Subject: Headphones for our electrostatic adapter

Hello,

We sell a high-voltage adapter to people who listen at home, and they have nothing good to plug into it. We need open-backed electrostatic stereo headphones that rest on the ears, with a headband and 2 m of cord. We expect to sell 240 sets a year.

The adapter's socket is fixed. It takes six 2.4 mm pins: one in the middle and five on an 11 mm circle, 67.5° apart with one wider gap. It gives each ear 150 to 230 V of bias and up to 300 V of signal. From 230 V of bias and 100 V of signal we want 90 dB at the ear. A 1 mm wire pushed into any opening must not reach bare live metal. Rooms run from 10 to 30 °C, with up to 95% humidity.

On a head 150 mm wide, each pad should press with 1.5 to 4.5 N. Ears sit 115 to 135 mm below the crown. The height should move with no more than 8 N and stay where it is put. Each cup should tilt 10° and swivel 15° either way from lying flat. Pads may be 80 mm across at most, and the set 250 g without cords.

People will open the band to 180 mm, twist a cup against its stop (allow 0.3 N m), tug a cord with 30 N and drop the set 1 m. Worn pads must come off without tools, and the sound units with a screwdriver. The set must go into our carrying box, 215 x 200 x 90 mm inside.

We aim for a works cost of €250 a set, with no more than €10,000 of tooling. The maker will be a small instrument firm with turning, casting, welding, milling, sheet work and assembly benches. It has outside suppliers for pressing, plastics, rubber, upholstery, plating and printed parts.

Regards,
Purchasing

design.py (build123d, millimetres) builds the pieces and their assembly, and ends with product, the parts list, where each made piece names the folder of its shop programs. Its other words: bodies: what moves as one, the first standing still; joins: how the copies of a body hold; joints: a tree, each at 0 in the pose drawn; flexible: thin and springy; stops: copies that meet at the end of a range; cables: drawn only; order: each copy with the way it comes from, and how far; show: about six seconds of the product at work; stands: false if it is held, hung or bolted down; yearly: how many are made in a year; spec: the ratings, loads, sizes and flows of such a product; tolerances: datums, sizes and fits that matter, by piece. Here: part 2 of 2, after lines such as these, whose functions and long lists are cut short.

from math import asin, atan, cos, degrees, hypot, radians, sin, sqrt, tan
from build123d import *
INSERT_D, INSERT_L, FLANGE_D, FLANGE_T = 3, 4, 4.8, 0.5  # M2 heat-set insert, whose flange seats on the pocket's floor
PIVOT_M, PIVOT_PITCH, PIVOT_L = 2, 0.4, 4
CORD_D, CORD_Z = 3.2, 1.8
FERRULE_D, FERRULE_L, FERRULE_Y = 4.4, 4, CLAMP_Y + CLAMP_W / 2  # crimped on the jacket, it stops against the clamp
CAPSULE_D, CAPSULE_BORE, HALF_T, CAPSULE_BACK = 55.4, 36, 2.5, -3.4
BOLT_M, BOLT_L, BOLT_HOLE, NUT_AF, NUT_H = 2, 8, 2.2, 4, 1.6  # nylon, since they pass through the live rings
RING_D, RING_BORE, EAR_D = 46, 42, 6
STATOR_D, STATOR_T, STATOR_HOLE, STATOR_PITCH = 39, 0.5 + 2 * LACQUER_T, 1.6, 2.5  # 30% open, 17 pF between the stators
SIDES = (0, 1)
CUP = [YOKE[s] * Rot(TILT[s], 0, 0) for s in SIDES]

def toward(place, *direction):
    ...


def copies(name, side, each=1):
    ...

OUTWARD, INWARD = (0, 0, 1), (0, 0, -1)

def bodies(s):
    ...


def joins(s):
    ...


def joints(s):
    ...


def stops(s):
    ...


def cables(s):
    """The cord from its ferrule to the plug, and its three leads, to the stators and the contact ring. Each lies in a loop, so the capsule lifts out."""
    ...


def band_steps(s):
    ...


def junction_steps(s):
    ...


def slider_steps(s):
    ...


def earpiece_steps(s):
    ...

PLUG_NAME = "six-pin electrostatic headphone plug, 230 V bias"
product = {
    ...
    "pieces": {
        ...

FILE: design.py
        "Insert": {"bought": f"flanged knurled heat-set insert M{PIVOT_M} x {INSERT_L}", "material": "brass", "finish": "brass", "grams": 0.2,
                   "threads": [{"male": False, "d": PIVOT_M, "pitch": PIVOT_PITCH, "from": [0, 0, 0], "to": [0, 0, -INSERT_L]}]},
        "Capsule screw": {"bought": f"nylon cheese-head screw DIN 84 M{BOLT_M} x {BOLT_L}", "material": "PA6", "finish": "white plastic", "grams": 0.04,
                          "threads": [{"male": True, "d": BOLT_M, "pitch": 0.4, "from": [0, 0, 0], "to": [0, 0, -BOLT_L]}]},

        "Capsule nut": {"bought": f"nylon hexagon nut DIN 934 M{BOLT_M}", "material": "PA6", "finish": "white plastic", "grams": 0.02,
                        "threads": [{"male": False, "d": BOLT_M, "pitch": 0.4, "from": [0, 0, 0], "to": [0, 0, NUT_H]}]},
        "Potting": {"bought": "epoxy potting resin", "material": "epoxy resin", "finish": "black plastic", "grams": 0.02},
        "Cord ferrule": {"bought": f"crimp ferrule for {CORD_D} mm cord, {FERRULE_D} x {FERRULE_L}", "material": "brass", "finish": "brass", "grams": 0.2},
        "Clamp screw": {"bought": "TAPPING 2.2x6.5"},
        "Baffle screw": {"bought": "TAPPING 2.2x9.5"},
        "Plug": {"bought": PLUG_NAME, "material": "PA6", "finish": "black plastic", "grams": 10},
        "Plug pin": {"bought": PLUG_NAME, "material": "brass", "finish": "silver", "grams": 0.4},  # plated straight on the brass
    },
    "bodies": {"headband": [], **{name: parts for s in SIDES for name, parts in bodies(s).items()}},
    "joins": [join for s in SIDES for join in joins(s)] + [["Plug-1", pin, "press"] for pin in copies("Plug pin", 0, 6)],
    # The band also spreads, from 100 between the pads to 200 at 6 N. Bows and sleeves bend all along, so that is not listed as a joint
    "joints": [joint for s in SIDES for joint in joints(s)],
    "stops": [stop for s in SIDES for stop in stops(s)],
    "cables": [cable for s in SIDES for cable in cables(s)],
    "order": [step for steps in (band_steps, junction_steps, slider_steps, earpiece_steps) for s in SIDES for step in steps(s)]
             + [{"put": ["Plug-1", *copies("Plug pin", 0, 6)], "from": [0, 0, 1], "travel": 30}],
    "show": [{"move": {"right height.slide": -16, "left height.slide": -18}, "seconds": 1.5},
             {"move": {"right tilt": 20, "left tilt": 13}, "seconds": 1},
             {"move": {"right height.turn": 20, "left height.turn": -18}, "seconds": 1},
             {"move": {"right tilt": 0, "left tilt": 0, "right height.turn": 0, "left height.turn": 0}, "seconds": 1},
             {"move": {"right height.slide": 0, "left height.slide": 0}, "seconds": 1.5}],
    # The 230 V are the bias, direct current through megohms in the adapter, and not the mains; the stators swing 300 V
    "spec": {"volts": 230, "grams": 228, "size": [190, None, None], "use": "held", "drop_mm": 1000,
             "loads": [{"on": f"Cup-{s + 1}", "newtons": 4.5, "way": toward(CUP[s], *OUTWARD)} for s in SIDES]},
    "tolerances": {"Capsule half": {"datums": [[0, RING_D / 2, 0]], "features": [{"at": [0, (CAPSULE_BORE + STATOR_D) / 4, STATOR_T], "place": 0.02}]}},  # the stator's seat
    "stands": False,  # it is worn on the head
}
